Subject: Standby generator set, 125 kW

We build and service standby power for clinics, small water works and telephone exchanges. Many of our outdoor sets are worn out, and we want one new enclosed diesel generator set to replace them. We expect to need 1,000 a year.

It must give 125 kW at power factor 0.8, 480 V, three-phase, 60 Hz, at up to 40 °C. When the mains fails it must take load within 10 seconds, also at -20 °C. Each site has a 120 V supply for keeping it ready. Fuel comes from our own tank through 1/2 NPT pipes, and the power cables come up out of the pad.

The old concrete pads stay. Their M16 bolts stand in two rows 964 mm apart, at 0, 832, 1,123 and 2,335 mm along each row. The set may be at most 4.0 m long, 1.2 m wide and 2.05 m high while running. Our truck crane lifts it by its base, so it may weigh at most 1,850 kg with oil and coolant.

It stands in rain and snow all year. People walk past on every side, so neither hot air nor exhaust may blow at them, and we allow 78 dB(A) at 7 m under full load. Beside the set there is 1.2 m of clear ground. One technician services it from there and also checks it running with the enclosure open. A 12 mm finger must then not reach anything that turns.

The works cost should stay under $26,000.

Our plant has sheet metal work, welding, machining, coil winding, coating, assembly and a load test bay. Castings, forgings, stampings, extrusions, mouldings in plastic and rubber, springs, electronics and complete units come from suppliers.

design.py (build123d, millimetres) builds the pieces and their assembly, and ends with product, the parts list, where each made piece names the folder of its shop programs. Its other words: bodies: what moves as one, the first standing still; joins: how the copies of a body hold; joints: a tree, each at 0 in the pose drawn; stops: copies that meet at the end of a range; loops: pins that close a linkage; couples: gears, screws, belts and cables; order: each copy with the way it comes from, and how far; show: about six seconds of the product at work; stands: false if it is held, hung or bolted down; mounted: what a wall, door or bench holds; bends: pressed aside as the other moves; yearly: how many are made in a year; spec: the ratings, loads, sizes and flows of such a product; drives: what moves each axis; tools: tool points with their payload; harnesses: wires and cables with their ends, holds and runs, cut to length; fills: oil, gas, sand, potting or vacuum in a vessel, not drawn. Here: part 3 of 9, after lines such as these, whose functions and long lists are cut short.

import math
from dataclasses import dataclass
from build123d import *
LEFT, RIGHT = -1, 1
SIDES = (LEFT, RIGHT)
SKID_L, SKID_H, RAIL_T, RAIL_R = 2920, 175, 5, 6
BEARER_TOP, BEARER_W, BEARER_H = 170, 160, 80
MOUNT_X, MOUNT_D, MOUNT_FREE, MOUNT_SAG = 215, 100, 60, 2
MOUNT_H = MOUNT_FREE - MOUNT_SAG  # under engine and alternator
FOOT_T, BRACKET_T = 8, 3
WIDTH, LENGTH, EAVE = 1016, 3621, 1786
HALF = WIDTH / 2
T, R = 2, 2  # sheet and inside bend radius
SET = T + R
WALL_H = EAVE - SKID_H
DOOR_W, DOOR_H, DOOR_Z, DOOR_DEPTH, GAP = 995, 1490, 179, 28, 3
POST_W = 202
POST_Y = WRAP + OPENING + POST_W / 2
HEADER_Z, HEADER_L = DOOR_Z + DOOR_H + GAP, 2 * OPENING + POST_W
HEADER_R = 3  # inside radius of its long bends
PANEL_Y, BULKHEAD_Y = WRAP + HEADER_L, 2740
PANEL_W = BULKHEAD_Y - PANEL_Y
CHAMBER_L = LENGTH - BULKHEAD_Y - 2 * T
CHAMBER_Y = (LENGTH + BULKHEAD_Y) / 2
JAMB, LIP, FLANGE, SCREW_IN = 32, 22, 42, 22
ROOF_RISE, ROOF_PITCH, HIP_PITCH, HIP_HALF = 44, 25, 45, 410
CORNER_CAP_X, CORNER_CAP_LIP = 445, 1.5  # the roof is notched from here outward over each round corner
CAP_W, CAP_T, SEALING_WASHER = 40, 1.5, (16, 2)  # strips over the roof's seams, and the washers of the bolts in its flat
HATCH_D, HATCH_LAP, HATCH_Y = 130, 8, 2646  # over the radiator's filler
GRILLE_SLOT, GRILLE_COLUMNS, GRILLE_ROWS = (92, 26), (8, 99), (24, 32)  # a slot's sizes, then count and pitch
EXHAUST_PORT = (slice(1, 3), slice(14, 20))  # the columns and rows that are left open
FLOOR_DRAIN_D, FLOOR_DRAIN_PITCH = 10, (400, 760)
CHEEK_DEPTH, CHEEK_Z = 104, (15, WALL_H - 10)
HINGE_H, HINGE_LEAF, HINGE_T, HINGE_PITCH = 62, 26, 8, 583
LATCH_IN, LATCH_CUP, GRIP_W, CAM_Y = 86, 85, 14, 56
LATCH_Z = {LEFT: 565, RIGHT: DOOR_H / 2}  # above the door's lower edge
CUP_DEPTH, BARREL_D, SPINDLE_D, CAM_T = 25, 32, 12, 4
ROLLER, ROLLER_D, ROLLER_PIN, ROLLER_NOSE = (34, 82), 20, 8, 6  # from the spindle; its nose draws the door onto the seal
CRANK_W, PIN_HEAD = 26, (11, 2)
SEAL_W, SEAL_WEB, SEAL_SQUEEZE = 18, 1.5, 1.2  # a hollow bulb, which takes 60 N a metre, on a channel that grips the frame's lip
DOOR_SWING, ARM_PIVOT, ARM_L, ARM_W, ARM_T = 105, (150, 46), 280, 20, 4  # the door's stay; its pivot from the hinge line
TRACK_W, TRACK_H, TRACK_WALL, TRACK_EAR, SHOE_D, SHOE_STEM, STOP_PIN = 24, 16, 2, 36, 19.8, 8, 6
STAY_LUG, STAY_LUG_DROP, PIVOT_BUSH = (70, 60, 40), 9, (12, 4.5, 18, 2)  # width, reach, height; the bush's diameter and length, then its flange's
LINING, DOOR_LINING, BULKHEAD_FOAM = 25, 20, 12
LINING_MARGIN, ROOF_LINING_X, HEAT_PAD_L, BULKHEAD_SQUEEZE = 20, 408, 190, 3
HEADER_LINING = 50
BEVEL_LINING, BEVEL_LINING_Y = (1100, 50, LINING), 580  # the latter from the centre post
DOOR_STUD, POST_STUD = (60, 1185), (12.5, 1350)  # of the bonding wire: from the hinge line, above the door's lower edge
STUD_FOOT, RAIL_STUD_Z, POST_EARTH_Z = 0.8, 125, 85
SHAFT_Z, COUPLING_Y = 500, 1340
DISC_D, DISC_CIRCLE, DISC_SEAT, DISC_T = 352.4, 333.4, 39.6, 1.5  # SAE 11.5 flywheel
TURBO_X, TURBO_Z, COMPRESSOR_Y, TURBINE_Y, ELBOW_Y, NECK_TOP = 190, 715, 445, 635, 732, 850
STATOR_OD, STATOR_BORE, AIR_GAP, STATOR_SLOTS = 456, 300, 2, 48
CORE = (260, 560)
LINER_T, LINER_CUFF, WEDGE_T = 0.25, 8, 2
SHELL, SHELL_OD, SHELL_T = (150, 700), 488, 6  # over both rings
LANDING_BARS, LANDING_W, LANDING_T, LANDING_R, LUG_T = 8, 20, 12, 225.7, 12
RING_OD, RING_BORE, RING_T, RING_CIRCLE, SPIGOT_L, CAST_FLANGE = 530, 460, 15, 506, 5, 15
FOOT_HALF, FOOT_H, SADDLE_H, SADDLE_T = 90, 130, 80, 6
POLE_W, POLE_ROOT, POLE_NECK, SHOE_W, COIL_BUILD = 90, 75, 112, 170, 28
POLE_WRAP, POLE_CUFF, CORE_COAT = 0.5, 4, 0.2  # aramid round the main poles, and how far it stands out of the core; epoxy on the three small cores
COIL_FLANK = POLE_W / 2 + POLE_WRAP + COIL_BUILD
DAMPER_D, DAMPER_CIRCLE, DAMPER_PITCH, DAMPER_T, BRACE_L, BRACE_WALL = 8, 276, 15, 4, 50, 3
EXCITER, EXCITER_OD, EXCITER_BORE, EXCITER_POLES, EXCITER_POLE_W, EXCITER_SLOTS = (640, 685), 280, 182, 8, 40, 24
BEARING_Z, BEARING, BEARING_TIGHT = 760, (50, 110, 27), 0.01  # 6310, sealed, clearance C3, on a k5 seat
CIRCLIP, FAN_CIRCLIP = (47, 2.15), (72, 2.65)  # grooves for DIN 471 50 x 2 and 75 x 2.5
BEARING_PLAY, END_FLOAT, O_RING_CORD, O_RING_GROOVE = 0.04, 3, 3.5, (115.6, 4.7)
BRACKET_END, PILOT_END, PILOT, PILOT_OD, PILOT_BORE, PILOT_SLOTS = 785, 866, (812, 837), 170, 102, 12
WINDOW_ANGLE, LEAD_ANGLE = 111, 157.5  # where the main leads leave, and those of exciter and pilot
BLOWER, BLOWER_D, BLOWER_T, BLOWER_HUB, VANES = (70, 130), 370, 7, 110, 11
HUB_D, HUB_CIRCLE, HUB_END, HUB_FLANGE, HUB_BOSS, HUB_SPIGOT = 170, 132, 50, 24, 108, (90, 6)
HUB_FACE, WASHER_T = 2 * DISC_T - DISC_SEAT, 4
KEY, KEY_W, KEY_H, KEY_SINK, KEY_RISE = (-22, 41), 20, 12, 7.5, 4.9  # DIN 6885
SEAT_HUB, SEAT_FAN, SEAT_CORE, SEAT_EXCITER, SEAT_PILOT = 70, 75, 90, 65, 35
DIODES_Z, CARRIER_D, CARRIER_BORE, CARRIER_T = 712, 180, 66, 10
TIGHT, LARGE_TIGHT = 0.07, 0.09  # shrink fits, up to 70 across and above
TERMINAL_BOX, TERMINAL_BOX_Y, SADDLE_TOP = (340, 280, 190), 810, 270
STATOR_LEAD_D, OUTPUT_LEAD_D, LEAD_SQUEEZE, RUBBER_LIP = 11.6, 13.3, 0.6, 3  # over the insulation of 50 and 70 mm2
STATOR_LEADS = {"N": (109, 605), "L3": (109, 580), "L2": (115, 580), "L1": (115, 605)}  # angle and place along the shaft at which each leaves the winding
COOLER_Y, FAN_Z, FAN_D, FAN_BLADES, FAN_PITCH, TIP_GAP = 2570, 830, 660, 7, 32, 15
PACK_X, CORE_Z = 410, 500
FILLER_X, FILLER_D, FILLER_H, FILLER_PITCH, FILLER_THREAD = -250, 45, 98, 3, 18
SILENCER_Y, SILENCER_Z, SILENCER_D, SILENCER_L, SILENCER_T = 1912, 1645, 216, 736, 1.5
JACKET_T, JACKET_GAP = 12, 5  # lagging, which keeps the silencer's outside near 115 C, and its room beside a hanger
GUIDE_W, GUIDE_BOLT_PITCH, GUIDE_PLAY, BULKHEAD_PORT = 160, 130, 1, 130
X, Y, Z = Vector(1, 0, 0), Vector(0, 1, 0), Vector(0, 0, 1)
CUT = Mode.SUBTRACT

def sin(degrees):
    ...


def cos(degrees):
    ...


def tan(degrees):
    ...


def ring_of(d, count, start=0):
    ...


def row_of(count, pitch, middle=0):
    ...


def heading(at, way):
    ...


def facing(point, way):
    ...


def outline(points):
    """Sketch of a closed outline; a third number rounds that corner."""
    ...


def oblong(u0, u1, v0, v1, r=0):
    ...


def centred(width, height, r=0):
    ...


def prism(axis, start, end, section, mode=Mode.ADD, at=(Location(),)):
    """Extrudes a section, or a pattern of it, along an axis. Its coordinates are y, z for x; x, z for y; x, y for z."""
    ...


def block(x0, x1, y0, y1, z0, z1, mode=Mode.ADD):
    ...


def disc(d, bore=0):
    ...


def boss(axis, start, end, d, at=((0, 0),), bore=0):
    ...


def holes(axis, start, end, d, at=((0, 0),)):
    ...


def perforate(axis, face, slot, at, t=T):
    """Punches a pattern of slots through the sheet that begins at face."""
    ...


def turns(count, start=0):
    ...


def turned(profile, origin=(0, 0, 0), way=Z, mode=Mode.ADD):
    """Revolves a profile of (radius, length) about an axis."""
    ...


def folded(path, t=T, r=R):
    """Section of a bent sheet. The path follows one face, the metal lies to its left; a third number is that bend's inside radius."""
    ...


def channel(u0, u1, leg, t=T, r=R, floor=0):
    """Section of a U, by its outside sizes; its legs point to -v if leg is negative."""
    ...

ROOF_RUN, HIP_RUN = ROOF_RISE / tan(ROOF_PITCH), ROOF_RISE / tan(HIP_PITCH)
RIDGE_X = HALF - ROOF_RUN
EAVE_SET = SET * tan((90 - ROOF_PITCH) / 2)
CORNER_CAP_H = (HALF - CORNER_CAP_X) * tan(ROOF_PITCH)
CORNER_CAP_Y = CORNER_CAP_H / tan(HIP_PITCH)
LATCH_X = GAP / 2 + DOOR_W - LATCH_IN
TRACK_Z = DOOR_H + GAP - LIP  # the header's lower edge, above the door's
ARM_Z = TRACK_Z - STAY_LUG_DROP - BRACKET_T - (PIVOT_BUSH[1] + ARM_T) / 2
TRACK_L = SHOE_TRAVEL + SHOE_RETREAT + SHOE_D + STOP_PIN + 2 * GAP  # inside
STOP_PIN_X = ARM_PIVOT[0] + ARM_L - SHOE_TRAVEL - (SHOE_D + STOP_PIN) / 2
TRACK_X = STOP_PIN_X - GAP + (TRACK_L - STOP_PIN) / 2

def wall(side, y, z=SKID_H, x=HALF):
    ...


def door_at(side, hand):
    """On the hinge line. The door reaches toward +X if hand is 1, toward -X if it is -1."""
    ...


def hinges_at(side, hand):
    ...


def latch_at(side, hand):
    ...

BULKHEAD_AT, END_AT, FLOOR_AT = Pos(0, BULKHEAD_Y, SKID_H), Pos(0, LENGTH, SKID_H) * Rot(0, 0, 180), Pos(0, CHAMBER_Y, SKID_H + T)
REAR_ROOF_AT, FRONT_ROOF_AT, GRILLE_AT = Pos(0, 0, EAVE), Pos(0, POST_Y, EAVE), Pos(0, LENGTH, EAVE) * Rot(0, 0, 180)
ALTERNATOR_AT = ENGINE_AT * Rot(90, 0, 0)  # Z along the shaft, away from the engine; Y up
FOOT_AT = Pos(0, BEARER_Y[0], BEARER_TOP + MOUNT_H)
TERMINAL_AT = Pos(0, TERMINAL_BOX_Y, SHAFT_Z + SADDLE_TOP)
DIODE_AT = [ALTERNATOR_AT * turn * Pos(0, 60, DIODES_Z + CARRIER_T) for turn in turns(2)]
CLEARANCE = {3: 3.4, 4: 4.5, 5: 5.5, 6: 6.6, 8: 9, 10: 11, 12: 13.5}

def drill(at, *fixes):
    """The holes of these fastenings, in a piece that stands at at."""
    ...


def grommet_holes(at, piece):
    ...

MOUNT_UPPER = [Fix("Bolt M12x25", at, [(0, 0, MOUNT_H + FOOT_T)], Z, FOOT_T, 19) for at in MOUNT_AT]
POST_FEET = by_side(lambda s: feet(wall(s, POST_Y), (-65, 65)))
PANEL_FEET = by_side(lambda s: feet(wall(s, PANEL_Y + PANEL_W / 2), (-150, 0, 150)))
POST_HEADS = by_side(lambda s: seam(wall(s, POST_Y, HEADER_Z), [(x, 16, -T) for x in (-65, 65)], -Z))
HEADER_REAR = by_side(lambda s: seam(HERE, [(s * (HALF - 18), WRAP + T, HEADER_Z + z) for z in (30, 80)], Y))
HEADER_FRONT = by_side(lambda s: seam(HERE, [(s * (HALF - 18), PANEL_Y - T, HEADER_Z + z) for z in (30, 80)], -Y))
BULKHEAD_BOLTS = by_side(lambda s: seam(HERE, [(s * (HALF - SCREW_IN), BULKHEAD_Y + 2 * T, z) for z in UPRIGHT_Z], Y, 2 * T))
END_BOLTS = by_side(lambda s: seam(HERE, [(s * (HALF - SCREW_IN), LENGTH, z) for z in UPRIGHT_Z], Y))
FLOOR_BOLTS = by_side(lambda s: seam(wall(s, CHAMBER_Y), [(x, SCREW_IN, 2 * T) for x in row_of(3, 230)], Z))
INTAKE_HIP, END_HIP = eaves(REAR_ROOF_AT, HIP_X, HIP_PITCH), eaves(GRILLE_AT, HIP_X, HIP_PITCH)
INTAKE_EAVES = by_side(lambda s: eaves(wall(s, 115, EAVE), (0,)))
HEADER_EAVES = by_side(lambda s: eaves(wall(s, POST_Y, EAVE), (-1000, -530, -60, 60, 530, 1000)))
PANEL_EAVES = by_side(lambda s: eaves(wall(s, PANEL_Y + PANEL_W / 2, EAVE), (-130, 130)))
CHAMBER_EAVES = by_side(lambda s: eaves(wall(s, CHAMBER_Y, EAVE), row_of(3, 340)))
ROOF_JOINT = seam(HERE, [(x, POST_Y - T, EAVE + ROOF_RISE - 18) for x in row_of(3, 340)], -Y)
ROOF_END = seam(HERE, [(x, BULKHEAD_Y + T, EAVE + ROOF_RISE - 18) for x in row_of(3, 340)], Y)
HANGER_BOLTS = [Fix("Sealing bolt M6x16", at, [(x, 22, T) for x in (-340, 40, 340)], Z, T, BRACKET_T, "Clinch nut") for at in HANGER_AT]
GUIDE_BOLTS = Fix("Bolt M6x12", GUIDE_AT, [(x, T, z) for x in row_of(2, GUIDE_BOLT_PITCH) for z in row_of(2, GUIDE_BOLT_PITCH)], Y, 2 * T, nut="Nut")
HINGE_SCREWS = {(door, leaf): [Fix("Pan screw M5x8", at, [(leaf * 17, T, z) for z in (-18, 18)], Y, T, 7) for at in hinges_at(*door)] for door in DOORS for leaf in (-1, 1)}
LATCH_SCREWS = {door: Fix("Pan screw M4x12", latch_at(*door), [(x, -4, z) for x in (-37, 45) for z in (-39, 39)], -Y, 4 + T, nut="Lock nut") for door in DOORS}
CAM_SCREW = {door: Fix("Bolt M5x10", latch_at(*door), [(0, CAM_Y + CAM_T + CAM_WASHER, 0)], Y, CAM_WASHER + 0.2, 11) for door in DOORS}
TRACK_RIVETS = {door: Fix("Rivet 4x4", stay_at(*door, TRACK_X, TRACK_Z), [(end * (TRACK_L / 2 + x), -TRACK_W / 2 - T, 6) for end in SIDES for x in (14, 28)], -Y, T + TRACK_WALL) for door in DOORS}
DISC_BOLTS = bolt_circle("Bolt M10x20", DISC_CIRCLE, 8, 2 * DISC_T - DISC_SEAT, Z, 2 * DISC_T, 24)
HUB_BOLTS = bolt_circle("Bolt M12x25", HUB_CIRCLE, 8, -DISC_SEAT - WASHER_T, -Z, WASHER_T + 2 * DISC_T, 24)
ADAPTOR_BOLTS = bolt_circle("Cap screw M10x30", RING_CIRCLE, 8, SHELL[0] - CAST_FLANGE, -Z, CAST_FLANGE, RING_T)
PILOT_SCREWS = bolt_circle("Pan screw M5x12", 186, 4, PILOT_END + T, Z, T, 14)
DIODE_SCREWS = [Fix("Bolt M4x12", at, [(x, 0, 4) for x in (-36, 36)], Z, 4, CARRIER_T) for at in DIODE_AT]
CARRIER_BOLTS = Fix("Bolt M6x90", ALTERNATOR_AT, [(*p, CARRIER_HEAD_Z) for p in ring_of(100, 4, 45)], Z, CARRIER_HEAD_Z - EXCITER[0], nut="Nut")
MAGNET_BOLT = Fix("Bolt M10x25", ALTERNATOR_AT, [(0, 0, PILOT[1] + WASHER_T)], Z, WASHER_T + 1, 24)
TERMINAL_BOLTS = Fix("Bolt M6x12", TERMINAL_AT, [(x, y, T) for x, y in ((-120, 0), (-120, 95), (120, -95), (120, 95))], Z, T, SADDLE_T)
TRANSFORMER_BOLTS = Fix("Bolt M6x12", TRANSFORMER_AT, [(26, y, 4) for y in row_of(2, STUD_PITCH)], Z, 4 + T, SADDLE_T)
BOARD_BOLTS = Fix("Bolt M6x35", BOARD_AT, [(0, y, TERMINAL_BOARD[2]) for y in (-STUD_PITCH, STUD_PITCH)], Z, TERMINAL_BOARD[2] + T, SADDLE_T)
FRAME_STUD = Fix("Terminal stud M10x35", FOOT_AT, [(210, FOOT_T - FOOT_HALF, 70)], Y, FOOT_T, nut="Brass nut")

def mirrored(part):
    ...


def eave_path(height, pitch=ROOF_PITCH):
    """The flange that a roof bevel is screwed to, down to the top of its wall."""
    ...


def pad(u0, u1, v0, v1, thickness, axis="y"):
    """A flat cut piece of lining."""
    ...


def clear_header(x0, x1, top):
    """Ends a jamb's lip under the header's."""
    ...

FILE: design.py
# ---------------------------------------------------------------- walls
def make_centre_post():
    half, top = POST_W / 2, HEADER_Z - SKID_H
    with BuildPart() as p:
        prism("z", SET, top - SET, folded([(-half - LIP, JAMB), (-half, JAMB), (-half, 0), (half, 0), (half, JAMB), (half + LIP, JAMB)]))
        clear_header(-half - LIP, half + LIP, top)
        prism("x", 6 - half, half - 6, folded([(JAMB - 4, top), (0, top), (0, 0), (FLANGE, 0)]))
        drill(wall(RIGHT, POST_Y), POST_FEET[RIGHT], POST_HEADS[RIGHT], *HINGE_SCREWS[(RIGHT, 1), -1], *HINGE_SCREWS[(RIGHT, -1), -1])
    return p.part


def make_post_lining():
    return pad(-70, 70, 20, HEADER_Z - SKID_H - 70, LINING)


def make_header():
    half, top, setback = HEADER_L / 2, EAVE - HEADER_Z, HEADER_R + T
    with BuildPart() as p:
        prism("x", setback - half, half - setback, folded([*eave_path(top), (0, 0), (JAMB, 0), (JAMB, -LIP)], r=HEADER_R))
        prism("z", setback + 2, top - 6, channel(-half, half, JAMB - 2, r=HEADER_R))
        drill(wall(RIGHT, POST_Y, HEADER_Z), *[fix[RIGHT] for fix in (POST_HEADS, HEADER_REAR, HEADER_FRONT, HEADER_EAVES)], TRACK_RIVETS[RIGHT, 1], TRACK_RIVETS[RIGHT, -1])
    return p.part


def make_header_lining():  # meets the bevel's lining, and so hides the eave's flange
    return pad(LINING_MARGIN / 2 - HEADER_L / 2, HEADER_L / 2 - LINING_MARGIN / 2, 12, EAVE - HEADER_Z - SET, HEADER_LINING)


def make_side_panel_right():
    with BuildPart() as p:
        prism("z", SET, WALL_H - EAVE_SET, folded([(-LIP, JAMB), (0, JAMB), (0, 0), (PANEL_W, 0), (PANEL_W, FLANGE)]))
        clear_header(-LIP, SET, WALL_H)
        prism("x", 6, PANEL_W - 6, folded([*eave_path(WALL_H), (0, 0), (FLANGE, 0)]))
        drill(wall(RIGHT, PANEL_Y), *[fix[RIGHT] for fix in (PANEL_FEET, HEADER_FRONT, BULKHEAD_BOLTS, PANEL_EAVES)])
    return p.part


def make_side_panel_left():
    return mirrored(make_side_panel_right())


def wall_pad(width):
    return pad(LINING_MARGIN - width / 2, width / 2 - LINING_MARGIN, LINING_MARGIN, WALL_H - LINING_MARGIN, LINING)


def make_side_lining():
    return wall_pad(PANEL_W)


def make_bulkhead():
    with BuildPart() as p:
        prism("y", 0, T, [(T - HALF, 0), (HALF - T, 0), (HALF - T, WALL_H), (RIDGE_X, WALL_H + ROOF_RISE), (-RIDGE_X, WALL_H + ROOF_RISE), (T - HALF, WALL_H)])
        prism("y", 0, T, oblong(20 - PACK_X, PACK_X - 20, -CORE_Z, CORE_Z, 20), CUT, [(0, FAN_Z - SKID_H)])
        holes("y", 0, T, BULKHEAD_PORT, [(TURBO_X, SILENCER_Z - SKID_H)])
        drill(BULKHEAD_AT, ROOF_END, GUIDE_BOLTS, *BULKHEAD_BOLTS.values())
    return p.part


def make_bulkhead_seal():
    with BuildPart() as p:
        prism("y", -BULKHEAD_FOAM, 0, oblong(-PACK_X - 40, PACK_X + 40, -CORE_Z - 60, CORE_Z + 60))
        prism("y", -BULKHEAD_FOAM, 0, oblong(-PACK_X, PACK_X, -CORE_Z - 20, CORE_Z + 20), CUT)
    return p.part


def make_chamber_side_right():
    half = CHAMBER_L / 2
    with BuildPart() as p:
        prism("z", SET, WALL_H - EAVE_SET, channel(-half, half, FLANGE))
        prism("x", 6 - half, half - 6, folded([(0, 10), (0, 0), (FLANGE, 0)]))
        prism("x", 50 - half, half - 50, folded([*eave_path(WALL_H), (0, WALL_H - 10)]))
        drill(wall(RIGHT, CHAMBER_Y), *[fix[RIGHT] for fix in (BULKHEAD_BOLTS, END_BOLTS, FLOOR_BOLTS, CHAMBER_EAVES)])
    return p.part


def make_chamber_side_left():
    return mirrored(make_chamber_side_right())


def make_chamber_side_lining():
    return wall_pad(CHAMBER_L - LINING_MARGIN)


def make_chamber_end():
    with BuildPart() as p:
        prism("y", 0, T, oblong(-HALF, HALF, 0, WALL_H - EAVE_SET, 3))
        prism("x", -HIP_HALF, HIP_HALF, folded([*eave_path(WALL_H, HIP_PITCH), (0, WALL_H - 10)]))
        drill(END_AT, END_HIP, *END_BOLTS.values())
    return p.part


def make_chamber_end_lining():
    return pad(50 - HALF, HALF - 50, 40, WALL_H - LINING_MARGIN, LINING)


def make_chamber_floor():
    half = CHAMBER_L / 2
    with BuildPart() as p:
        block(6 - HALF, HALF - 6, SET - half, half - SET, 0, T)
        prism("x", 48 - HALF, HALF - 48, channel(-half, half, 30))
        holes("z", 0, T, FLOOR_DRAIN_D, [(x, y) for x in row_of(3, FLOOR_DRAIN_PITCH[0]) for y in row_of(2, FLOOR_DRAIN_PITCH[1])])  # rain drains
        drill(FLOOR_AT, *FLOOR_BOLTS.values())
    return p.part


# ---------------------------------------------------------------- roof
ROOF_SECTION = [(-HALF, 0), (-RIDGE_X, ROOF_RISE), (RIDGE_X, ROOF_RISE), (HALF, 0)]


def hipped_roof(length, notched=False):
    """A roof sheet from y = 0, bevelled at that end and along both sides."""
    start, slope, hip = HIP_RUN + R * tan(HIP_PITCH / 2), ROOF_RISE / sin(ROOF_PITCH), ROOF_RISE / sin(HIP_PITCH)
    prism("y", start, length, folded(ROOF_SECTION))
    prism("x", -HIP_HALF, HIP_HALF, folded([((hip - 4) * cos(HIP_PITCH), (hip - 4) * sin(HIP_PITCH)), (HIP_RUN, ROOF_RISE), (HIP_RUN + 10, ROOF_RISE)]))
    hip_end = [(CORNER_CAP_X, 0), (CORNER_CAP_X, CORNER_CAP_H / sin(HIP_PITCH) - 3)] if notched else [(470, 0), (490, 9)]
    side_end = [(CORNER_CAP_Y + 1, 0), (CORNER_CAP_Y + 1, CORNER_CAP_H / sin(ROOF_PITCH) - 4)] if notched else [(34, 0), (12, 13), (10, 19)]
    bevels = [(Rot(HIP_PITCH, 0, 0), [(side * x, v) for side in SIDES for x, v in [*hip_end, (HIP_HALF, hip - 4)][::side]])]
    bevels += [(wall(side, 0, 0) * Rot(ROOF_PITCH, 0, 0), [(side * y, v) for y, v in ((start, 0), *side_end, (start, slope - 5))]) for side in SIDES]
    for at, shape in bevels:
        extrude(at * outline(shape), amount=T, dir=heading(at, Z))


def roof_flange(y, way):
    """The flange turned down at the end y of a roof sheet; way is 1 at its front end."""
    block(-408, 408, y - way * (SET + 2), y, ROOF_RISE, ROOF_RISE + T, CUT)
    prism("x", -405, 405, folded([(y, ROOF_RISE - 32), (y, ROOF_RISE + T), (y - way * 12, ROOF_RISE + T)][::way]))


def make_rear_roof():
    with BuildPart() as p:
        hipped_roof(POST_Y, notched=True)
        roof_flange(POST_Y, 1)
        drill(REAR_ROOF_AT, INTAKE_HIP, ROOF_JOINT, *INTAKE_EAVES.values(), *HEADER_EAVES.values())
    return p.part


def make_front_roof():
    with BuildPart() as p:
        prism("y", 0, BULKHEAD_Y - POST_Y, folded(ROOF_SECTION))
        roof_flange(0, -1)
        roof_flange(BULKHEAD_Y - POST_Y, 1)
        holes("z", ROOF_RISE, ROOF_RISE + T, HATCH_D, [(FILLER_X, HATCH_Y - POST_Y)])
        drill(FRONT_ROOF_AT, ROOF_JOINT, ROOF_END, *HANGER_BOLTS, *HEADER_EAVES.values(), *PANEL_EAVES.values())
    return p.part


def make_seam_cap():  # bedded in polyurethane sealant from eave to eave
    eave, ridge = (HALF + T * sin(ROOF_PITCH), T * cos(ROOF_PITCH)), (RIDGE_X + T * tan(ROOF_PITCH / 2), ROOF_RISE + T, SET)
    with BuildPart() as p:
        prism("y", -CAP_W / 2, CAP_W / 2, folded([*[(-x, *rest) for x, *rest in (eave, ridge)], ridge, eave], CAP_T))
    return p.part

def make_filler_hatch():  # pulled out by its tab to fill the radiator
    r, top = HATCH_D / 2, T + 3
    with BuildPart() as p:
        turned([(0, top), (r + HATCH_LAP, top, 2), (r + HATCH_LAP, T), (r, T), (r, 0), (r + 2, 0), (r - 1, -6), (r - 5, -6), (r - 5, 0), (0, 0)])
        prism("z", T, top, oblong(-r - 28, 0, -15, 15, 8))
    return p.part


def make_discharge_grille():
    length = LENGTH - BULKHEAD_Y - T
    columns, rows = row_of(*GRILLE_COLUMNS), row_of(*GRILLE_ROWS, (length + HIP_RUN) / 2)
    port = columns[EXHAUST_PORT[0]], rows[EXHAUST_PORT[1]]
    edges = [edge for span, size in zip(port, GRILLE_SLOT) for edge in (span[0] - size / 2, span[-1] + size / 2)]
    with BuildPart() as p:
        hipped_roof(length)
        drill(GRILLE_AT, END_HIP, *CHAMBER_EAVES.values())
        prism("z", ROOF_RISE, ROOF_RISE + T, oblong(*edges), CUT)  # the exhaust pipe passes without meeting the aluminium
        perforate("z", ROOF_RISE, centred(*GRILLE_SLOT), [(x, y) for x in columns for y in rows if x not in port[0] or y not in port[1]])
    return p.part


def make_rear_roof_lining():
    return pad(-ROOF_LINING_X, ROOF_LINING_X, CHEEK_DEPTH + LINING_MARGIN, POST_Y - LINING_MARGIN, -LINING, "z")


def make_hip_lining():  # closes the gap over the intake screen
    return pad(-ROOF_LINING_X, ROOF_LINING_X, CHEEK_DEPTH + LINING_MARGIN - LINING, CHEEK_DEPTH + LINING_MARGIN, CHEEK_Z[1] + 1 - WALL_H - ROOF_RISE, "z")


def make_front_roof_lining():  # ends short of the silencer
    return pad(-ROOF_LINING_X, ROOF_LINING_X, LINING_MARGIN, SILENCER_Y - JACKET_T - POST_Y - 50, -LINING, "z")


def make_roof_heat_pad():  # lines the roof over the silencer
    return pad(-ROOF_LINING_X, ROOF_LINING_X, 0, HEAT_PAD_L, -LINING, "z")


def make_hatch_heat_pad():  # ends short of the filler hatch
    return pad(FILLER_X + HATCH_D / 2 + LINING_MARGIN, ROOF_LINING_X, 0, HEAT_PAD_L, -LINING, "z")


def make_bevel_lining():
    length, width, thickness = BEVEL_LINING
    return pad(-length / 2, length / 2, FLANGE + SET, FLANGE + SET + width, -thickness, "z")


def make_bevel_heat_pad():  # beside the silencer
    return make_bevel_lining()


# ---------------------------------------------------------------- doors
def door_panel(side):
    """Hinged at its left edge, seen from outside."""
    x0, x1 = GAP / 2, GAP / 2 + DOOR_W
    with BuildPart() as p:
        prism("z", SET, DOOR_H - SET, channel(x0, x1, DOOR_DEPTH))
        prism("x", x0 + 5, x1 - 5, folded([(DOOR_DEPTH, DOOR_H), (0, DOOR_H), (0, 0), (DOOR_DEPTH, 0)]))
        holes("y", 0, T, LATCH_CUP + 1, [(LATCH_X, LATCH_Z[side])])
        prism("y", 0, T, oblong(-62, -30, -9, 9, 4), CUT, [(LATCH_X, LATCH_Z[side])])  # lock barrel
        drill(door_at(side, 1), LATCH_SCREWS[side, 1], *HINGE_SCREWS[(side, 1), 1])
    return p.part


def make_door_left_rear():
    return door_panel(LEFT)


def make_door_left_front():
    return mirrored(door_panel(LEFT))


def make_door_right_front():
    return door_panel(RIGHT)


def make_door_right_rear():
    return mirrored(door_panel(RIGHT))


def door_lining(side):
    with BuildPart() as p:
        prism("y", -DOOR_LINING / 2, DOOR_LINING / 2, oblong(32, DOOR_W - 12, 14, DOOR_H - 14))
        prism("y", -DOOR_LINING / 2, DOOR_LINING / 2, oblong(-75, 100, -60, 60, 15), CUT, [(LATCH_X, LATCH_Z[side])])
        prism("y", -DOOR_LINING / 2, DOOR_LINING / 2, oblong(0, DOOR_STUD[0] + 45, DOOR_STUD[1] - 30, POST_STUD[1], 15), CUT)  # bonding wire
        prism("y", -DOOR_LINING / 2, DOOR_LINING / 2, centred(STAY_LUG[0] + 12, 2 * STAY_LUG[2] + 30, 6), CUT, [(ARM_PIVOT[0], TRACK_Z)])  # stay lug
    return p.part


def make_door_lining_left():
    return door_lining(LEFT)


def make_door_lining_right():
    return door_lining(RIGHT)


def make_door_seal_left_hand():  # pushed onto the lips of post, header and jamb, and stuck along the sill
    frame = lambda inset, low: oblong(GAP / 2 + inset, GAP / 2 + DOOR_W - inset, low, DOOR_H - inset)
    edge, front, back = LIP - GAP, JAMB - SEAL_WEB, JAMB + T + SEAL_WEB
    with BuildPart() as p:
        prism("y", front, back, frame(0, edge))
        prism("y", JAMB + T, back, frame(-GAP - T, edge))
        prism("y", JAMB, JAMB + T, outline(frame(0, 0)) - outline(frame(edge, edge)), CUT)
        prism("y", front, JAMB, frame(0, 0))
        prism("y", front, back, frame(edge + SEAL_WEB, edge), CUT)
        prism("y", DOOR_DEPTH - SEAL_SQUEEZE, front, outline(frame(0, 0)) - outline(frame(SEAL_W, SEAL_W)))
        prism("y", front - 0.5, JAMB, oblong(-14, 14, TRACK_Z - SEAL_WEB, TRACK_Z + 11), CUT, [(x, 0) for x in row_of(2, TRACK_L + 42, TRACK_X)])  # cut back at the stay's rivets and track, and at the earth studs
        block(*row_of(2, TRACK_L + 2 * TRACK_EAR + 4, TRACK_X), JAMB, back, TRACK_Z - SEAL_WEB, DOOR_H, CUT)
        prism("y", JAMB, back, centred(4 * LIP, 30), CUT, [(0, z) for z in (POST_EARTH_Z, POST_STUD[1])])
    return p.part


def make_door_seal_right_hand():
    return mirrored(make_door_seal_left_hand())


def make_stay_lug():
    (width, reach, height), skin = STAY_LUG, T - ARM_PIVOT[1]
    half, root = width / 2, skin + 4 * BRACKET_T
    with BuildPart() as p:
        prism("x", -half, half, folded([(skin + reach, 0), (skin, 0), (skin, -height)], BRACKET_T, 2 * BRACKET_T))
        prism("z", -height, 0, [(-half, skin), (half, skin), (half, root), (15, skin + reach, 10), (-15, skin + reach, 10), (-half, root)], Mode.INTERSECT)
        holes("z", -BRACKET_T, 0, CLEARANCE[8])
    return p.part


def make_stay_track():
    half, wide, room = TRACK_L / 2, TRACK_W / 2, TRACK_W / 2 - TRACK_WALL
    with BuildPart() as p:
        block(-half - 6, half + 6, -wide, wide, 0, TRACK_H)
        prism("y", -wide, -room, oblong(-half - TRACK_EAR, half + TRACK_EAR, 0, TRACK_H, 3))
        block(-half, half, -room, room, TRACK_WALL, TRACK_H - TRACK_WALL, CUT)
        prism("z", 0, TRACK_WALL, centred(TRACK_L - SHOE_STEM, SHOE_STEM + 2, 4), CUT)
        holes("y", -wide, wide, STOP_PIN, [(end * (TRACK_X - STOP_PIN_X), TRACK_H / 2) for end in SIDES])  # the stop pin goes in at the hinge's end
        drill(TRACK_RIVETS[RIGHT, 1].at, TRACK_RIVETS[RIGHT, 1])
    return p.part


def make_stay_shoe():  # its sprung pads brake in the track
    foot = ARM_Z - TRACK_Z - 0.1
    with BuildPart() as p:
        boss("z", TRACK_WALL, TRACK_H - TRACK_WALL, SHOE_D)
        turned([(0, foot - 2), (7, foot - 2), (7, foot), (SHOE_STEM / 2, foot), (SHOE_STEM / 2, foot + ARM_T + 0.2), (7, foot + ARM_T + 0.2), (7, -0.5),
                (SHOE_STEM / 2, -0.5), (SHOE_STEM / 2, TRACK_WALL), (0, TRACK_WALL)])
    return p.part


def make_stay_arm():
    with BuildSketch() as bar:
        with Locations((ARM_L / 2, 0)):
            SlotCenterToCenter(ARM_L, ARM_W)
    with BuildPart() as p:
        prism("z", 0, ARM_T, bar.sketch)
        holes("z", 0, ARM_T, PIVOT_BUSH[0] + 0.1)
        holes("z", 0, ARM_T, SHOE_STEM + 0.1, [(ARM_L, 0)])
    return p.part


def make_stay_stop_pin():
    with BuildPart() as p:
        boss("y", -TRACK_W / 2, TRACK_W / 2, STOP_PIN)
        chamfer(p.edges().filter_by(GeomType.CIRCLE), 0.4)
    return p.part


def make_pivot_bush():
    d, length, flange, t = PIVOT_BUSH
    with BuildPart() as p:
        boss("z", -length, 0, d, bore=8.2)
        boss("z", -length - t, -length, flange, bore=8.2)
    return p.part


KNUCKLE, PIN = 15, [(0, -HINGE_T)]  # half the middle knuckle's height; the pin's place


def hinge_leaf(way):
    prism("y", -HINGE_T, 0, [(way * 0.5, -HINGE_H / 2), (way * HINGE_LEAF, -HINGE_H / 2, 3), (way * HINGE_LEAF, HINGE_H / 2, 3), (way * 0.5, HINGE_H / 2)])
    drill(hinges_at(RIGHT, 1)[0], HINGE_SCREWS[(RIGHT, 1), way][0])
    boss("z", -HINGE_H / 2, HINGE_H / 2, 13, PIN)


def make_hinge_post_leaf():
    with BuildPart() as p:
        hinge_leaf(-1)
        holes("z", -KNUCKLE - 0.1, KNUCKLE + 0.1, 14, PIN)
        boss("z", -KNUCKLE - 1, KNUCKLE + 1, 6, PIN)
    return p.part


def make_hinge_door_leaf():
    with BuildPart() as p:
        hinge_leaf(1)
        for end in (-1, 1):
            holes("z", end * KNUCKLE, end * HINGE_H / 2, 14, PIN)
        holes("z", -KNUCKLE, KNUCKLE, 6.1, PIN)
    return p.part


LOCK = [(-52, 0)]


def make_latch_housing():
    with BuildSketch() as bezel:
        with Locations((12, 0)):
            Ellipse(78, 59)
        with Locations((-8, 0)):
            Rectangle(140, 140, mode=Mode.INTERSECT)
        fillet(bezel.vertices().group_by(Axis.X)[-1], 12)
    with BuildPart() as p:
        prism("y", -4, 0, bezel.sketch)
        chamfer(p.faces().sort_by(Axis.Y)[0].edges(), 1.5)
        turned([(0, 0), (LATCH_CUP / 2, 0), (LATCH_CUP / 2, CUP_DEPTH, 3), (0, CUP_DEPTH)], way=Y)
        prism("y", 0, 22, oblong(-61, -38, -8, 8, 4))
        holes("y", -4, 22, LATCH_CUP - 5)
        prism("y", 16, 22, [(GRIP_W / 2, -GRIP_W / 2), (GRIP_W / 2, -36), (36, -GRIP_W / 2)])  # quarter-turn stop
        holes("y", 22, CUP_DEPTH, SPINDLE_D + 0.1)
        holes("y", -4, 20, 13, LOCK)
        drill(latch_at(RIGHT, 1), LATCH_SCREWS[RIGHT, 1])
    return p.part


def make_latch_lock():
    with BuildPart() as p:
        boss("y", -5, 20, 13, LOCK)
        prism("y", -5, 5, oblong(-0.8, 0.8, -4, 4), CUT, LOCK)
    return p.part


def make_latch_handle():
    with BuildPart() as p:
        prism("x", -GRIP_W / 2, GRIP_W / 2, [(21.9, -38), (21.9, 38), (-3, 38, 5), (-9, 0, 100), (-3, -38, 5)])
        boss("y", -9, 10, 20)
        boss("y", 20, CAM_Y, SPINDLE_D)
        prism("y", CAM_Y, CAM_Y + 3.8, oblong(-4, 4, -4, 4))
        drill(latch_at(RIGHT, 1), CAM_SCREW[RIGHT, 1])
    return p.part


def make_latch_barrel():
    bore, r, end = SPINDLE_D / 2 + 0.05, BARREL_D / 2, CAM_Y - 0.2
    with BuildPart() as p:
        turned([(bore, CUP_DEPTH), (r + 2, CUP_DEPTH), (r + 2, CUP_DEPTH + 5), (r, CUP_DEPTH + 7), (r, end, 1.5), (bore, end)], way=Y)
    return p.part


ROLLER_AXIS = (0, JAMB + T + SEAL_WEB + ROLLER_D / 2, 0)


def make_latch_cam():  # cranked back toward the door, with the roller's pin riveted into the crank
    (start, end), pin, (head, head_t) = ROLLER, ROLLER_PIN / 2, PIN_HEAD
    crank, toe, half = start - 0.2, ROLLER_AXIS[1] - CRANK_W / 2, CRANK_W / 2
    with BuildPart() as p:
        prism("z", -half, half, folded([(0, CAM_Y), (crank - CAM_T, CAM_Y), (crank - CAM_T, toe)], CAM_T, CAM_T))
        prism("x", 0, start, [(toe, -half, 10), (CAM_Y + CAM_T, -half), (CAM_Y + CAM_T, half), (toe, half, 10)], Mode.INTERSECT)
        boss("y", CAM_Y, CAM_Y + CAM_T, BARREL_D)
        turned([(0, crank), (pin, crank), (pin, end - head_t), (head / 2, end - head_t), (head / 2, end, 0.5), (0, end)], ROLLER_AXIS, X)
        prism("y", CAM_Y, CAM_Y + CAM_T, oblong(-4, 4, -4, 4), CUT)
    return p.part


def make_latch_roller():
    (start, end), r = ROLLER, ROLLER_D / 2
    bore, well, floor = ROLLER_PIN / 2 + 0.1, PIN_HEAD[0] / 2 + 0.25, end - PIN_HEAD[1] - 0.2
    with BuildPart() as p:
        turned([(bore, start), (r, start, 1), (r, end - ROLLER_NOSE, 4), (r - 3, end), (well, end), (well, floor), (bore, floor)], ROLLER_AXIS, X)
    return p.part


# ---------------------------------------------------------------- alternator
def shell_window(lip=0):
    """The room of the main leads' window, whose walls are radial, or of a lip round it."""
    section = lambda r: oblong(-0.15 * r - lip, 0.15 * r + lip, CORE[1] + 5 - lip, CORE[1] + 65 + lip, 15 + lip)
    with BuildPart() as p:
        loft([Rot(0, 0, WINDOW_ANGLE) * (Plane.YZ.offset(r) * outline(section(r)).face()) for r in row_of(2, 4 * SHELL_T, SHELL_OD / 2)], ruled=True)
    return p.part


def make_stator_shell():
    with BuildPart() as p:
        boss("z", SHELL[0] + RING_T, SHELL[1] - RING_T, SHELL_OD, bore=SHELL_OD - 2 * SHELL_T)
        add(shell_window(), mode=CUT)
    return p.part


def make_lead_bush():  # fills the shell's window and grips the four stator leads
    bore = SHELL_OD - 2 * SHELL_T
    with BuildPart() as p:
        add(shell_window(RUBBER_LIP))
        prism("z", *SHELL, disc(SHELL_OD + 2 * RUBBER_LIP, bore - 2 * RUBBER_LIP), Mode.INTERSECT)
        add(make_stator_shell(), mode=CUT)
        for angle, z in STATOR_LEADS.values():
            extrude(facing((0, 0, z), (cos(angle), sin(angle), 0)) * disc(STATOR_LEAD_D - LEAD_SQUEEZE), amount=SHELL_OD, mode=CUT)
    return p.part


def make_landing_bar():  # cooling air passes between these, behind the core
    with BuildPart() as p:
        block(LANDING_R, LANDING_R + LANDING_T, -LANDING_W / 2, LANDING_W / 2, CORE[0] - 20, CORE[1] + 20)
    return p.part


def make_shell_ring():  # faced, bored and tapped on the welded frame, true to the core
    with BuildPart() as p:
        boss("z", 0, RING_T, RING_OD, bore=RING_BORE)
        drill(ALTERNATOR_AT * Pos(0, 0, SHELL[0]), ADAPTOR_BOLTS)
    return p.part


def make_alternator_foot():
    centre, half = SHAFT_Z - BEARER_TOP - MOUNT_H, MOUNT_X + MOUNT_D / 2
    with BuildPart() as p:
        prism("x", -half, half, channel(-FOOT_HALF, FOOT_HALF, FOOT_H, FOOT_T, 12))
        prism("y", -FOOT_HALF, FOOT_HALF, [(-half, 0), (half, 0), (half, 60), (220, FOOT_H), (-220, FOOT_H), (-half, 60)], Mode.INTERSECT)
        holes("y", -FOOT_HALF, FOOT_HALF, SHELL_OD, [(0, centre)])
        drill(FOOT_AT, FRAME_STUD, *MOUNT_UPPER[:2])
    return p.part


LEAD_WINDOW = oblong(-135, -65, -100, -25, 15)


def make_terminal_saddle():
    x, y = TERMINAL_BOX[0] / 2 - 10, TERMINAL_BOX[1] / 2 - 10
    with BuildPart() as p:
        prism("x", 14 - x, x - 14, channel(-y, y, -SADDLE_H, SADDLE_T, RAIL_R))
        prism("y", 14 - y, y - 14, channel(-x, x, -SADDLE_H, SADDLE_T, RAIL_R))
        holes("y", -y, y, SHELL_OD, [(0, -SADDLE_TOP)])
        prism("z", -SADDLE_T, 0, LEAD_WINDOW, CUT)
        drill(TERMINAL_AT, TERMINAL_BOLTS, BOARD_BOLTS, TRANSFORMER_BOLTS)
    return p.part


def make_window_grommet():  # covers the cut edges of saddle and box floor
    grown = lambda by: [(x + by * math.copysign(1, x - middle.X), y + by * math.copysign(1, y - middle.Y), r + by) for x, y, r in LEAD_WINDOW]
    middle = outline(LEAD_WINDOW).center()
    with BuildPart() as p:
        prism("z", T, T + RUBBER_LIP, grown(2 * RUBBER_LIP))
        prism("z", -SADDLE_T, T, LEAD_WINDOW)
        prism("z", -SADDLE_T - RUBBER_LIP, -SADDLE_T, grown(RUBBER_LIP))
        prism("z", -SADDLE_T - RUBBER_LIP, T + RUBBER_LIP, grown(-2), CUT)
    return p.part


def make_lifting_lug():
    with BuildPart() as p:
        prism("z", -LUG_T / 2, LUG_T / 2, [(-50, -15), (50, -15), (35, 75, 25), (-35, 75, 25)])
        holes("z", -LUG_T / 2, LUG_T / 2, SHELL_OD, [(0, -SHELL_OD / 2)])
        holes("z", -LUG_T / 2, LUG_T / 2, 35, [(0, 38)])
    return p.part


SLOT_TOP, SLOT_FLOOR, SLOT_HALF = STATOR_BORE / 2 + 3, STATOR_BORE / 2 + 35, 5
STATOR_SLOT = oblong(SLOT_TOP, SLOT_FLOOR, -SLOT_HALF, SLOT_HALF)
END_WINDING_R = 202
EXCITER_SLOT, EXCITER_WEDGE_T = (66, 87, 3.75), 1  # inner and outer radius, half the width
PILOT_SLOT = (PILOT_BORE / 2 + 3, PILOT_BORE / 2 + 20, 5)


def core_slot(inner, outer, half, coat=0, wedge=0):
    """Section of a slot, or of the room that its coat and wedge leave for copper."""
    return oblong(inner + coat, outer - coat - wedge, coat - half, half - coat)


def slotted_core(span, outside, bore, slot, count, mouth):
    """A stack of laminations with half-closed slots that open at the radius mouth."""
    with BuildPart() as p:
        boss("z", *span, outside, bore=bore)
        prism("z", *span, slot, CUT, turns(count))
        prism("z", *span, oblong(mouth - 4, mouth + 4, -1.75, 1.75), CUT, turns(count))
    return p.part


def slot_winding(span, slot, count, inner, outer, neck, overhang):
    """The copper in the slots, with both end windings."""
    with BuildPart() as p:
        for end, way in zip(span, (-1, 1)):
            round_off = min(outer - inner, overhang - neck) / 3
            turned([(inner, end + way * neck), (outer, end + way * neck), (outer, end + way * overhang, round_off), (inner, end + way * overhang, round_off)])
        prism("z", span[0] - neck, span[1] + neck, slot, at=turns(count))
    return p.part


def make_stator_core():
    with BuildPart() as p:
        add(slotted_core(CORE, STATOR_OD, STATOR_BORE, STATOR_SLOT, STATOR_SLOTS, STATOR_BORE / 2))
        prism("z", *CORE, oblong(LANDING_R, STATOR_OD, -LANDING_W / 2 - 0.2, LANDING_W / 2 + 0.2), CUT, turns(LANDING_BARS))
    return p.part


def make_slot_liner():
    lip = SLOT_TOP + WEDGE_T
    with BuildPart() as p:
        prism("z", CORE[0] - LINER_CUFF, CORE[1] + LINER_CUFF, folded([(lip, -SLOT_HALF), (SLOT_FLOOR, -SLOT_HALF), (SLOT_FLOOR, SLOT_HALF), (lip, SLOT_HALF)], LINER_T, LINER_T))
    return p.part


def make_slot_wedge():
    with BuildPart() as p:
        block(SLOT_TOP, SLOT_TOP + WEDGE_T, 0.1 - SLOT_HALF, SLOT_HALF - 0.1, CORE[0] - LINER_CUFF, CORE[1] + LINER_CUFF)
    return p.part


def make_stator_winding():  # 8 conductors a slot, two paths, two-thirds pitch, 277 V a phase
    copper = oblong(SLOT_TOP + WEDGE_T, SLOT_FLOOR - 2 * LINER_T, LINER_T - SLOT_HALF, SLOT_HALF - LINER_T)
    return slot_winding(CORE, copper, STATOR_SLOTS, SLOT_TOP + WEDGE_T + 1, END_WINDING_R, LINER_CUFF + 2, 68)


SHAFT_END, CIRCLIP_Z = PILOT[1] - 1, BEARING_Z + BEARING[2]
SHAFT_STEPS = [(SEAT_HUB + TIGHT, -30), (SEAT_FAN + LARGE_TIGHT, HUB_END), (85, BLOWER[1]), (98, CORE[0] - 20), (SEAT_CORE + LARGE_TIGHT, CORE[0]), (80, CORE[1]),
               (SEAT_EXCITER + TIGHT, EXCITER[0]), (60, EXCITER[1]), (BEARING[0] + BEARING_TIGHT, BEARING_Z), (45, CIRCLIP_Z + 7), (SEAT_PILOT - 0.03, PILOT[0])]  # diameter, start
SHAFT_GROOVES = [oblong(d / 2, SEAT_CORE / 2, z, z + width) for (d, width), z in ((CIRCLIP, CIRCLIP_Z), (FAN_CIRCLIP, BLOWER[0] - FAN_CIRCLIP[1]))]
KEY_FORM = Pos(0, sum(KEY) / 2) * SlotOverall(KEY[1] - KEY[0], KEY_W, rotation=90)


def shaft_profile():
    """Each step has a lead-in of 1 on its larger diameter."""
    points, before = [], 0
    for d, z in [*SHAFT_STEPS, (0, SHAFT_END)]:
        a, b = before / 2, d / 2
        points += [(a, z), (b - 1, z), (b, z + 1)] if b > a else [(a, z - 1), (a - 1, z), (b, z)]
        before = d
    return points


def make_shaft():
    with BuildPart() as p:
        turned(shaft_profile())
        for groove in SHAFT_GROOVES:
            turned(groove, mode=CUT)
        prism("y", SEAT_HUB / 2 - KEY_SINK, SEAT_HUB, KEY_FORM, CUT)
        drill(ALTERNATOR_AT, MAGNET_BOLT)
    return p.part


def make_circlip(bore, t, width):
    ears = [(bore / 2 + width - 1, y) for y in (-5, 5)]
    with BuildPart() as p:
        boss("z", 0, t, bore + 2 * width, bore=bore)
        boss("z", 0, t, 7, ears)
        holes("z", 0, t, 2.5, ears)
        block(0, bore, -2, 2, 0, t, CUT)
    return p.part


def make_bearing_o_ring():  # keeps the outer ring from creeping
    with BuildPart() as p:
        Torus((BEARING[1] + O_RING_CORD) / 2, O_RING_CORD / 2)
    return p.part


def make_hub_key():
    with BuildPart() as p:
        prism("y", 0, KEY_H, KEY_FORM)
    return p.part


HUB_NOSE, HUB_BACK = HUB_FACE - HUB_SPIGOT[1], HUB_FACE + HUB_FLANGE
HUB_FRONT = [(HUB_SPIGOT[0] / 2 - 1, HUB_NOSE), (HUB_SPIGOT[0] / 2, HUB_NOSE + 1), (HUB_SPIGOT[0] / 2, HUB_FACE), (HUB_D / 2, HUB_FACE), (HUB_D / 2, HUB_BACK)]
HUB_REAR = [(HUB_BOSS / 2, HUB_BACK), (HUB_BOSS / 2, HUB_END - 1), (HUB_BOSS / 2 - 1, HUB_END)]


def make_coupling_hub():
    r = SEAT_HUB / 2
    with BuildPart() as p:
        turned([(r, HUB_NOSE), *HUB_FRONT, *HUB_REAR, (r, HUB_END)])
        block(-KEY_W / 2, KEY_W / 2, 0, r + KEY_RISE, HUB_NOSE, HUB_END, CUT)
        drill(ALTERNATOR_AT, HUB_BOLTS)
    return p.part


def make_flex_disc():  # SAE 11.5
    with BuildPart() as p:
        boss("z", 0, DISC_T, DISC_D - 0.1, bore=HUB_SPIGOT[0] + 0.2)
        drill(ALTERNATOR_AT * Pos(0, 0, -DISC_SEAT), HUB_BOLTS, DISC_BOLTS)
    return p.part


def make_disc_clamp_ring():
    with BuildPart() as p:
        boss("z", 0, WASHER_T, HUB_D, bore=HUB_SPIGOT[0] + 0.5)
        drill(ALTERNATOR_AT * Pos(0, 0, -DISC_SEAT - WASHER_T), HUB_BOLTS)
    return p.part


def make_alternator_fan():
    (back, end), plate, hub, rim = BLOWER, BLOWER[0] + BLOWER_T, BLOWER_HUB / 2, BLOWER_D / 2
    flank = [(7, back), (7, plate), (3.5, plate, 3), (2.25, end - 5)]
    with BuildPart() as p:
        vane = Plane.YZ.offset(95) * outline([*flank, *[(-y, *more) for y, *more in flank[::-1]]])
        for turn in turns(VANES):
            extrude(turn * vane, amount=rim - 95, dir=heading(turn, X))
        turned([(100, back), (100, plate), (105, plate, 3), (106.5, end), (rim - 5.5, end), (rim - 4, plate, 3), (rim - 0.5, plate), (rim - 0.5, back)], mode=Mode.INTERSECT)
        turned([(SEAT_FAN / 2, back), (rim, back), (rim, plate), (hub + 3, plate, 6), (hub, end), (SEAT_FAN / 2, end)])
    return p.part


DAMPERS = [point for angle in row_of(4, DAMPER_PITCH) for point in ring_of(DAMPER_CIRCLE, 4, angle)]


def pole_star(span, bore, inset=0):
    """The rotor's four poles, with the holes of the damper bars."""
    root, half = POLE_ROOT - inset, POLE_W / 2 - inset
    with BuildPart() as p:
        prism("z", *span, oblong(-root, root, -root, root))
        prism("z", *span, oblong(0, POLE_NECK + inset, -half, half), at=turns(4))
        prism("z", *span, oblong(POLE_NECK + inset, STATOR_BORE / 2, inset - SHOE_W / 2, SHOE_W / 2 - inset), at=turns(4))
        prism("z", *span, disc(STATOR_BORE - 2 * AIR_GAP - inset, bore), Mode.INTERSECT)
        holes("z", *span, DAMPER_D + 0.2, DAMPERS)
    return p.part


def make_rotor_core():
    return pole_star(CORE, SEAT_CORE)


def make_damper_plate():
    return pole_star((0, DAMPER_T), 102, inset=2)


def make_damper_bar():
    with BuildPart() as p:
        boss("z", CORE[0] - DAMPER_T - 2, CORE[1] + DAMPER_T + 2, DAMPER_D)
    return p.part


def brace_section(inset):
    flank, shoe = COIL_FLANK + POLE_WRAP + inset, POLE_NECK - inset
    half = [(flank + 6, flank), (shoe, flank), (shoe, SHOE_W / 2 - inset / 3)]
    return half + [(y, x) for x, y in half[::-1]]


def make_coil_brace():  # lies on the wraps of two coils and hooks under both pole shoes
    with BuildPart() as p:
        prism("z", -BRACE_L / 2, BRACE_L / 2, brace_section(0))
        prism("z", -BRACE_L / 2, BRACE_L / 2, brace_section(BRACE_WALL), CUT)
    return p.part


def pole_coil(width, length, build, height, bend):
    """A coil round a pole that stands along X."""
    with BuildPart() as p:
        prism("x", 0, height, oblong(-width / 2 - build, width / 2 + build, -length / 2 - bend - build, length / 2 + bend + build, bend + build))
        prism("x", 0, height, oblong(-width / 2, width / 2, -length / 2 - bend, length / 2 + bend, bend), CUT)
    return p.part


def make_field_coil():
    with BuildPart() as p:
        add(pole_coil(POLE_W + 2 * POLE_WRAP, CORE[1] - CORE[0] + 2 * POLE_CUFF, COIL_BUILD, POLE_NECK - POLE_ROOT - 2 * POLE_WRAP, 3))
        fillet(p.faces().filter_by(Axis.X).edges(), POLE_WRAP)  # the corners of its strip
    return p.part


def make_pole_wrap():  # lines yoke, flank and shoe; its flap is folded down over the wound coil, under the braces
    half, height, flank, outer = (CORE[1] - CORE[0]) / 2 + POLE_CUFF, POLE_NECK - POLE_ROOT, POLE_W / 2, COIL_FLANK + POLE_WRAP
    with BuildPart() as p:
        prism("z", -half, half, folded([(0, COIL_FLANK), (0, flank), (height, flank), (height, outer), (4, outer)], POLE_WRAP, POLE_WRAP))
        for end in (-1, 1):  # the links leave beside the flap
            block(2, height - 4, COIL_FLANK, outer, end * (half - 40), end * half, CUT)
    return p.part


FIELD_WAYS, PHASE_WAYS = [(-46, y) for y in (17, -17)], [(73, y) for y in (12, -12)]  # holes for the leads of the two diode modules
LEAD_WAY = 12


def make_exciter_rotor_core():
    with BuildPart() as p:
        add(slotted_core(EXCITER, EXCITER_BORE - 2, SEAT_EXCITER, core_slot(*EXCITER_SLOT), EXCITER_SLOTS, EXCITER_BORE / 2 - 1))
        holes("z", *EXCITER, LEAD_WAY, FIELD_WAYS + [(-x, y) for x, y in FIELD_WAYS])
        drill(ALTERNATOR_AT, CARRIER_BOLTS)
    return p.part


def make_exciter_rotor_winding():
    return slot_winding(EXCITER, core_slot(*EXCITER_SLOT, CORE_COAT, EXCITER_WEDGE_T), EXCITER_SLOTS, 60, EXCITER_SLOT[1] - CORE_COAT - EXCITER_WEDGE_T, 4, 20)


def make_exciter_wedge():
    top, half = (size - CORE_COAT for size in EXCITER_SLOT[1:])
    with BuildPart() as p:
        block(top - EXCITER_WEDGE_T, top, -half, half, EXCITER[0] - 3, EXCITER[1] + 3)
    return p.part


def make_exciter_stator_core():
    with BuildPart() as p:
        boss("z", *EXCITER, EXCITER_OD + LARGE_TIGHT, bore=248)
        prism("z", *EXCITER, oblong(80, 128, -EXCITER_POLE_W / 2, EXCITER_POLE_W / 2), at=turns(EXCITER_POLES))
        holes("z", *EXCITER, EXCITER_BORE)
    return p.part


def make_exciter_field_coil():
    return pole_coil(EXCITER_POLE_W + 2 * CORE_COAT, EXCITER[1] - EXCITER[0], 13, 22, 3)


def make_diode_carrier():
    with BuildPart() as p:
        boss("z", DIODES_Z, DIODES_Z + CARRIER_T, CARRIER_D, bore=CARRIER_BORE)
        holes("z", DIODES_Z, DIODES_Z + CARRIER_T, LEAD_WAY, FIELD_WAYS + PHASE_WAYS)
        drill(ALTERNATOR_AT, CARRIER_BOLTS, *DIODE_SCREWS)
    return p.part

SPACER = (12, 2.5)  # tube and wall


def make_carrier_spacer():
    with BuildPart() as p:
        boss("z", EXCITER[1] - DIODES_Z - CARRIER_T, -CARRIER_T, SPACER[0], bore=SPACER[0] - 2 * SPACER[1])
    return p.part


def make_diode_module():
    with BuildPart() as p:
        prism("z", 0, 4, oblong(-43, 43, -13, 13, 6))
        prism("z", 4, 28, oblong(-22, 22, -13, 13, 2))
        for end in (-1, 1):  # screw clamps
            holes("x", end * 16, end * 22, 5, [(y, 20) for y in row_of(3, 7.5)])
            holes("z", 25, 28, 5, [(end * 17, y) for y in row_of(3, 7.5)])
        drill(DIODE_AT[0], DIODE_SCREWS[0])
    return p.part


def make_bearing_inner_ring():
    with BuildPart() as p:
        boss("z", 0, BEARING[2], 69.2, bore=BEARING[0])
    return p.part


def make_bearing_outer_ring():
    with BuildPart() as p:
        boss("z", 0, BEARING[2], BEARING[1], bore=69.3)
    return p.part


def make_pilot_magnet():
    with BuildPart() as p:
        boss("z", *PILOT, PILOT_BORE - 2, bore=SEAT_PILOT)
    return p.part


def make_magnet_washer():
    with BuildPart() as p:
        boss("z", PILOT[1], PILOT[1] + WASHER_T, 50, bore=CLEARANCE[MAGNET_BOLT.d])
    return p.part


def make_pilot_core():
    return slotted_core(PILOT, PILOT_OD + LARGE_TIGHT, PILOT_BORE, core_slot(*PILOT_SLOT), PILOT_SLOTS, PILOT_BORE / 2)


def make_pilot_winding():
    return slot_winding(PILOT, core_slot(*PILOT_SLOT, CORE_COAT), PILOT_SLOTS, PILOT_BORE / 2 + 2, 75, 3, 14)


def make_pilot_cover():
    with BuildPart() as p:
        boss("z", 0, T, 202)
        drill(ALTERNATOR_AT * Pos(0, 0, PILOT_END), PILOT_SCREWS)
        grommet_holes(ALTERNATOR_AT * Pos(0, 0, PILOT_END), "Pilot cover")
    return p.part


def pilot_profile(bore, face, way):
    """A spigot with its lead-in, from its tip to the face; it has 0.1 of play in this bore."""
    r, tip = bore / 2 - 0.05, face + way * SPIGOT_L
    return [(r - 1, tip), (r, tip - way), (r, face)]
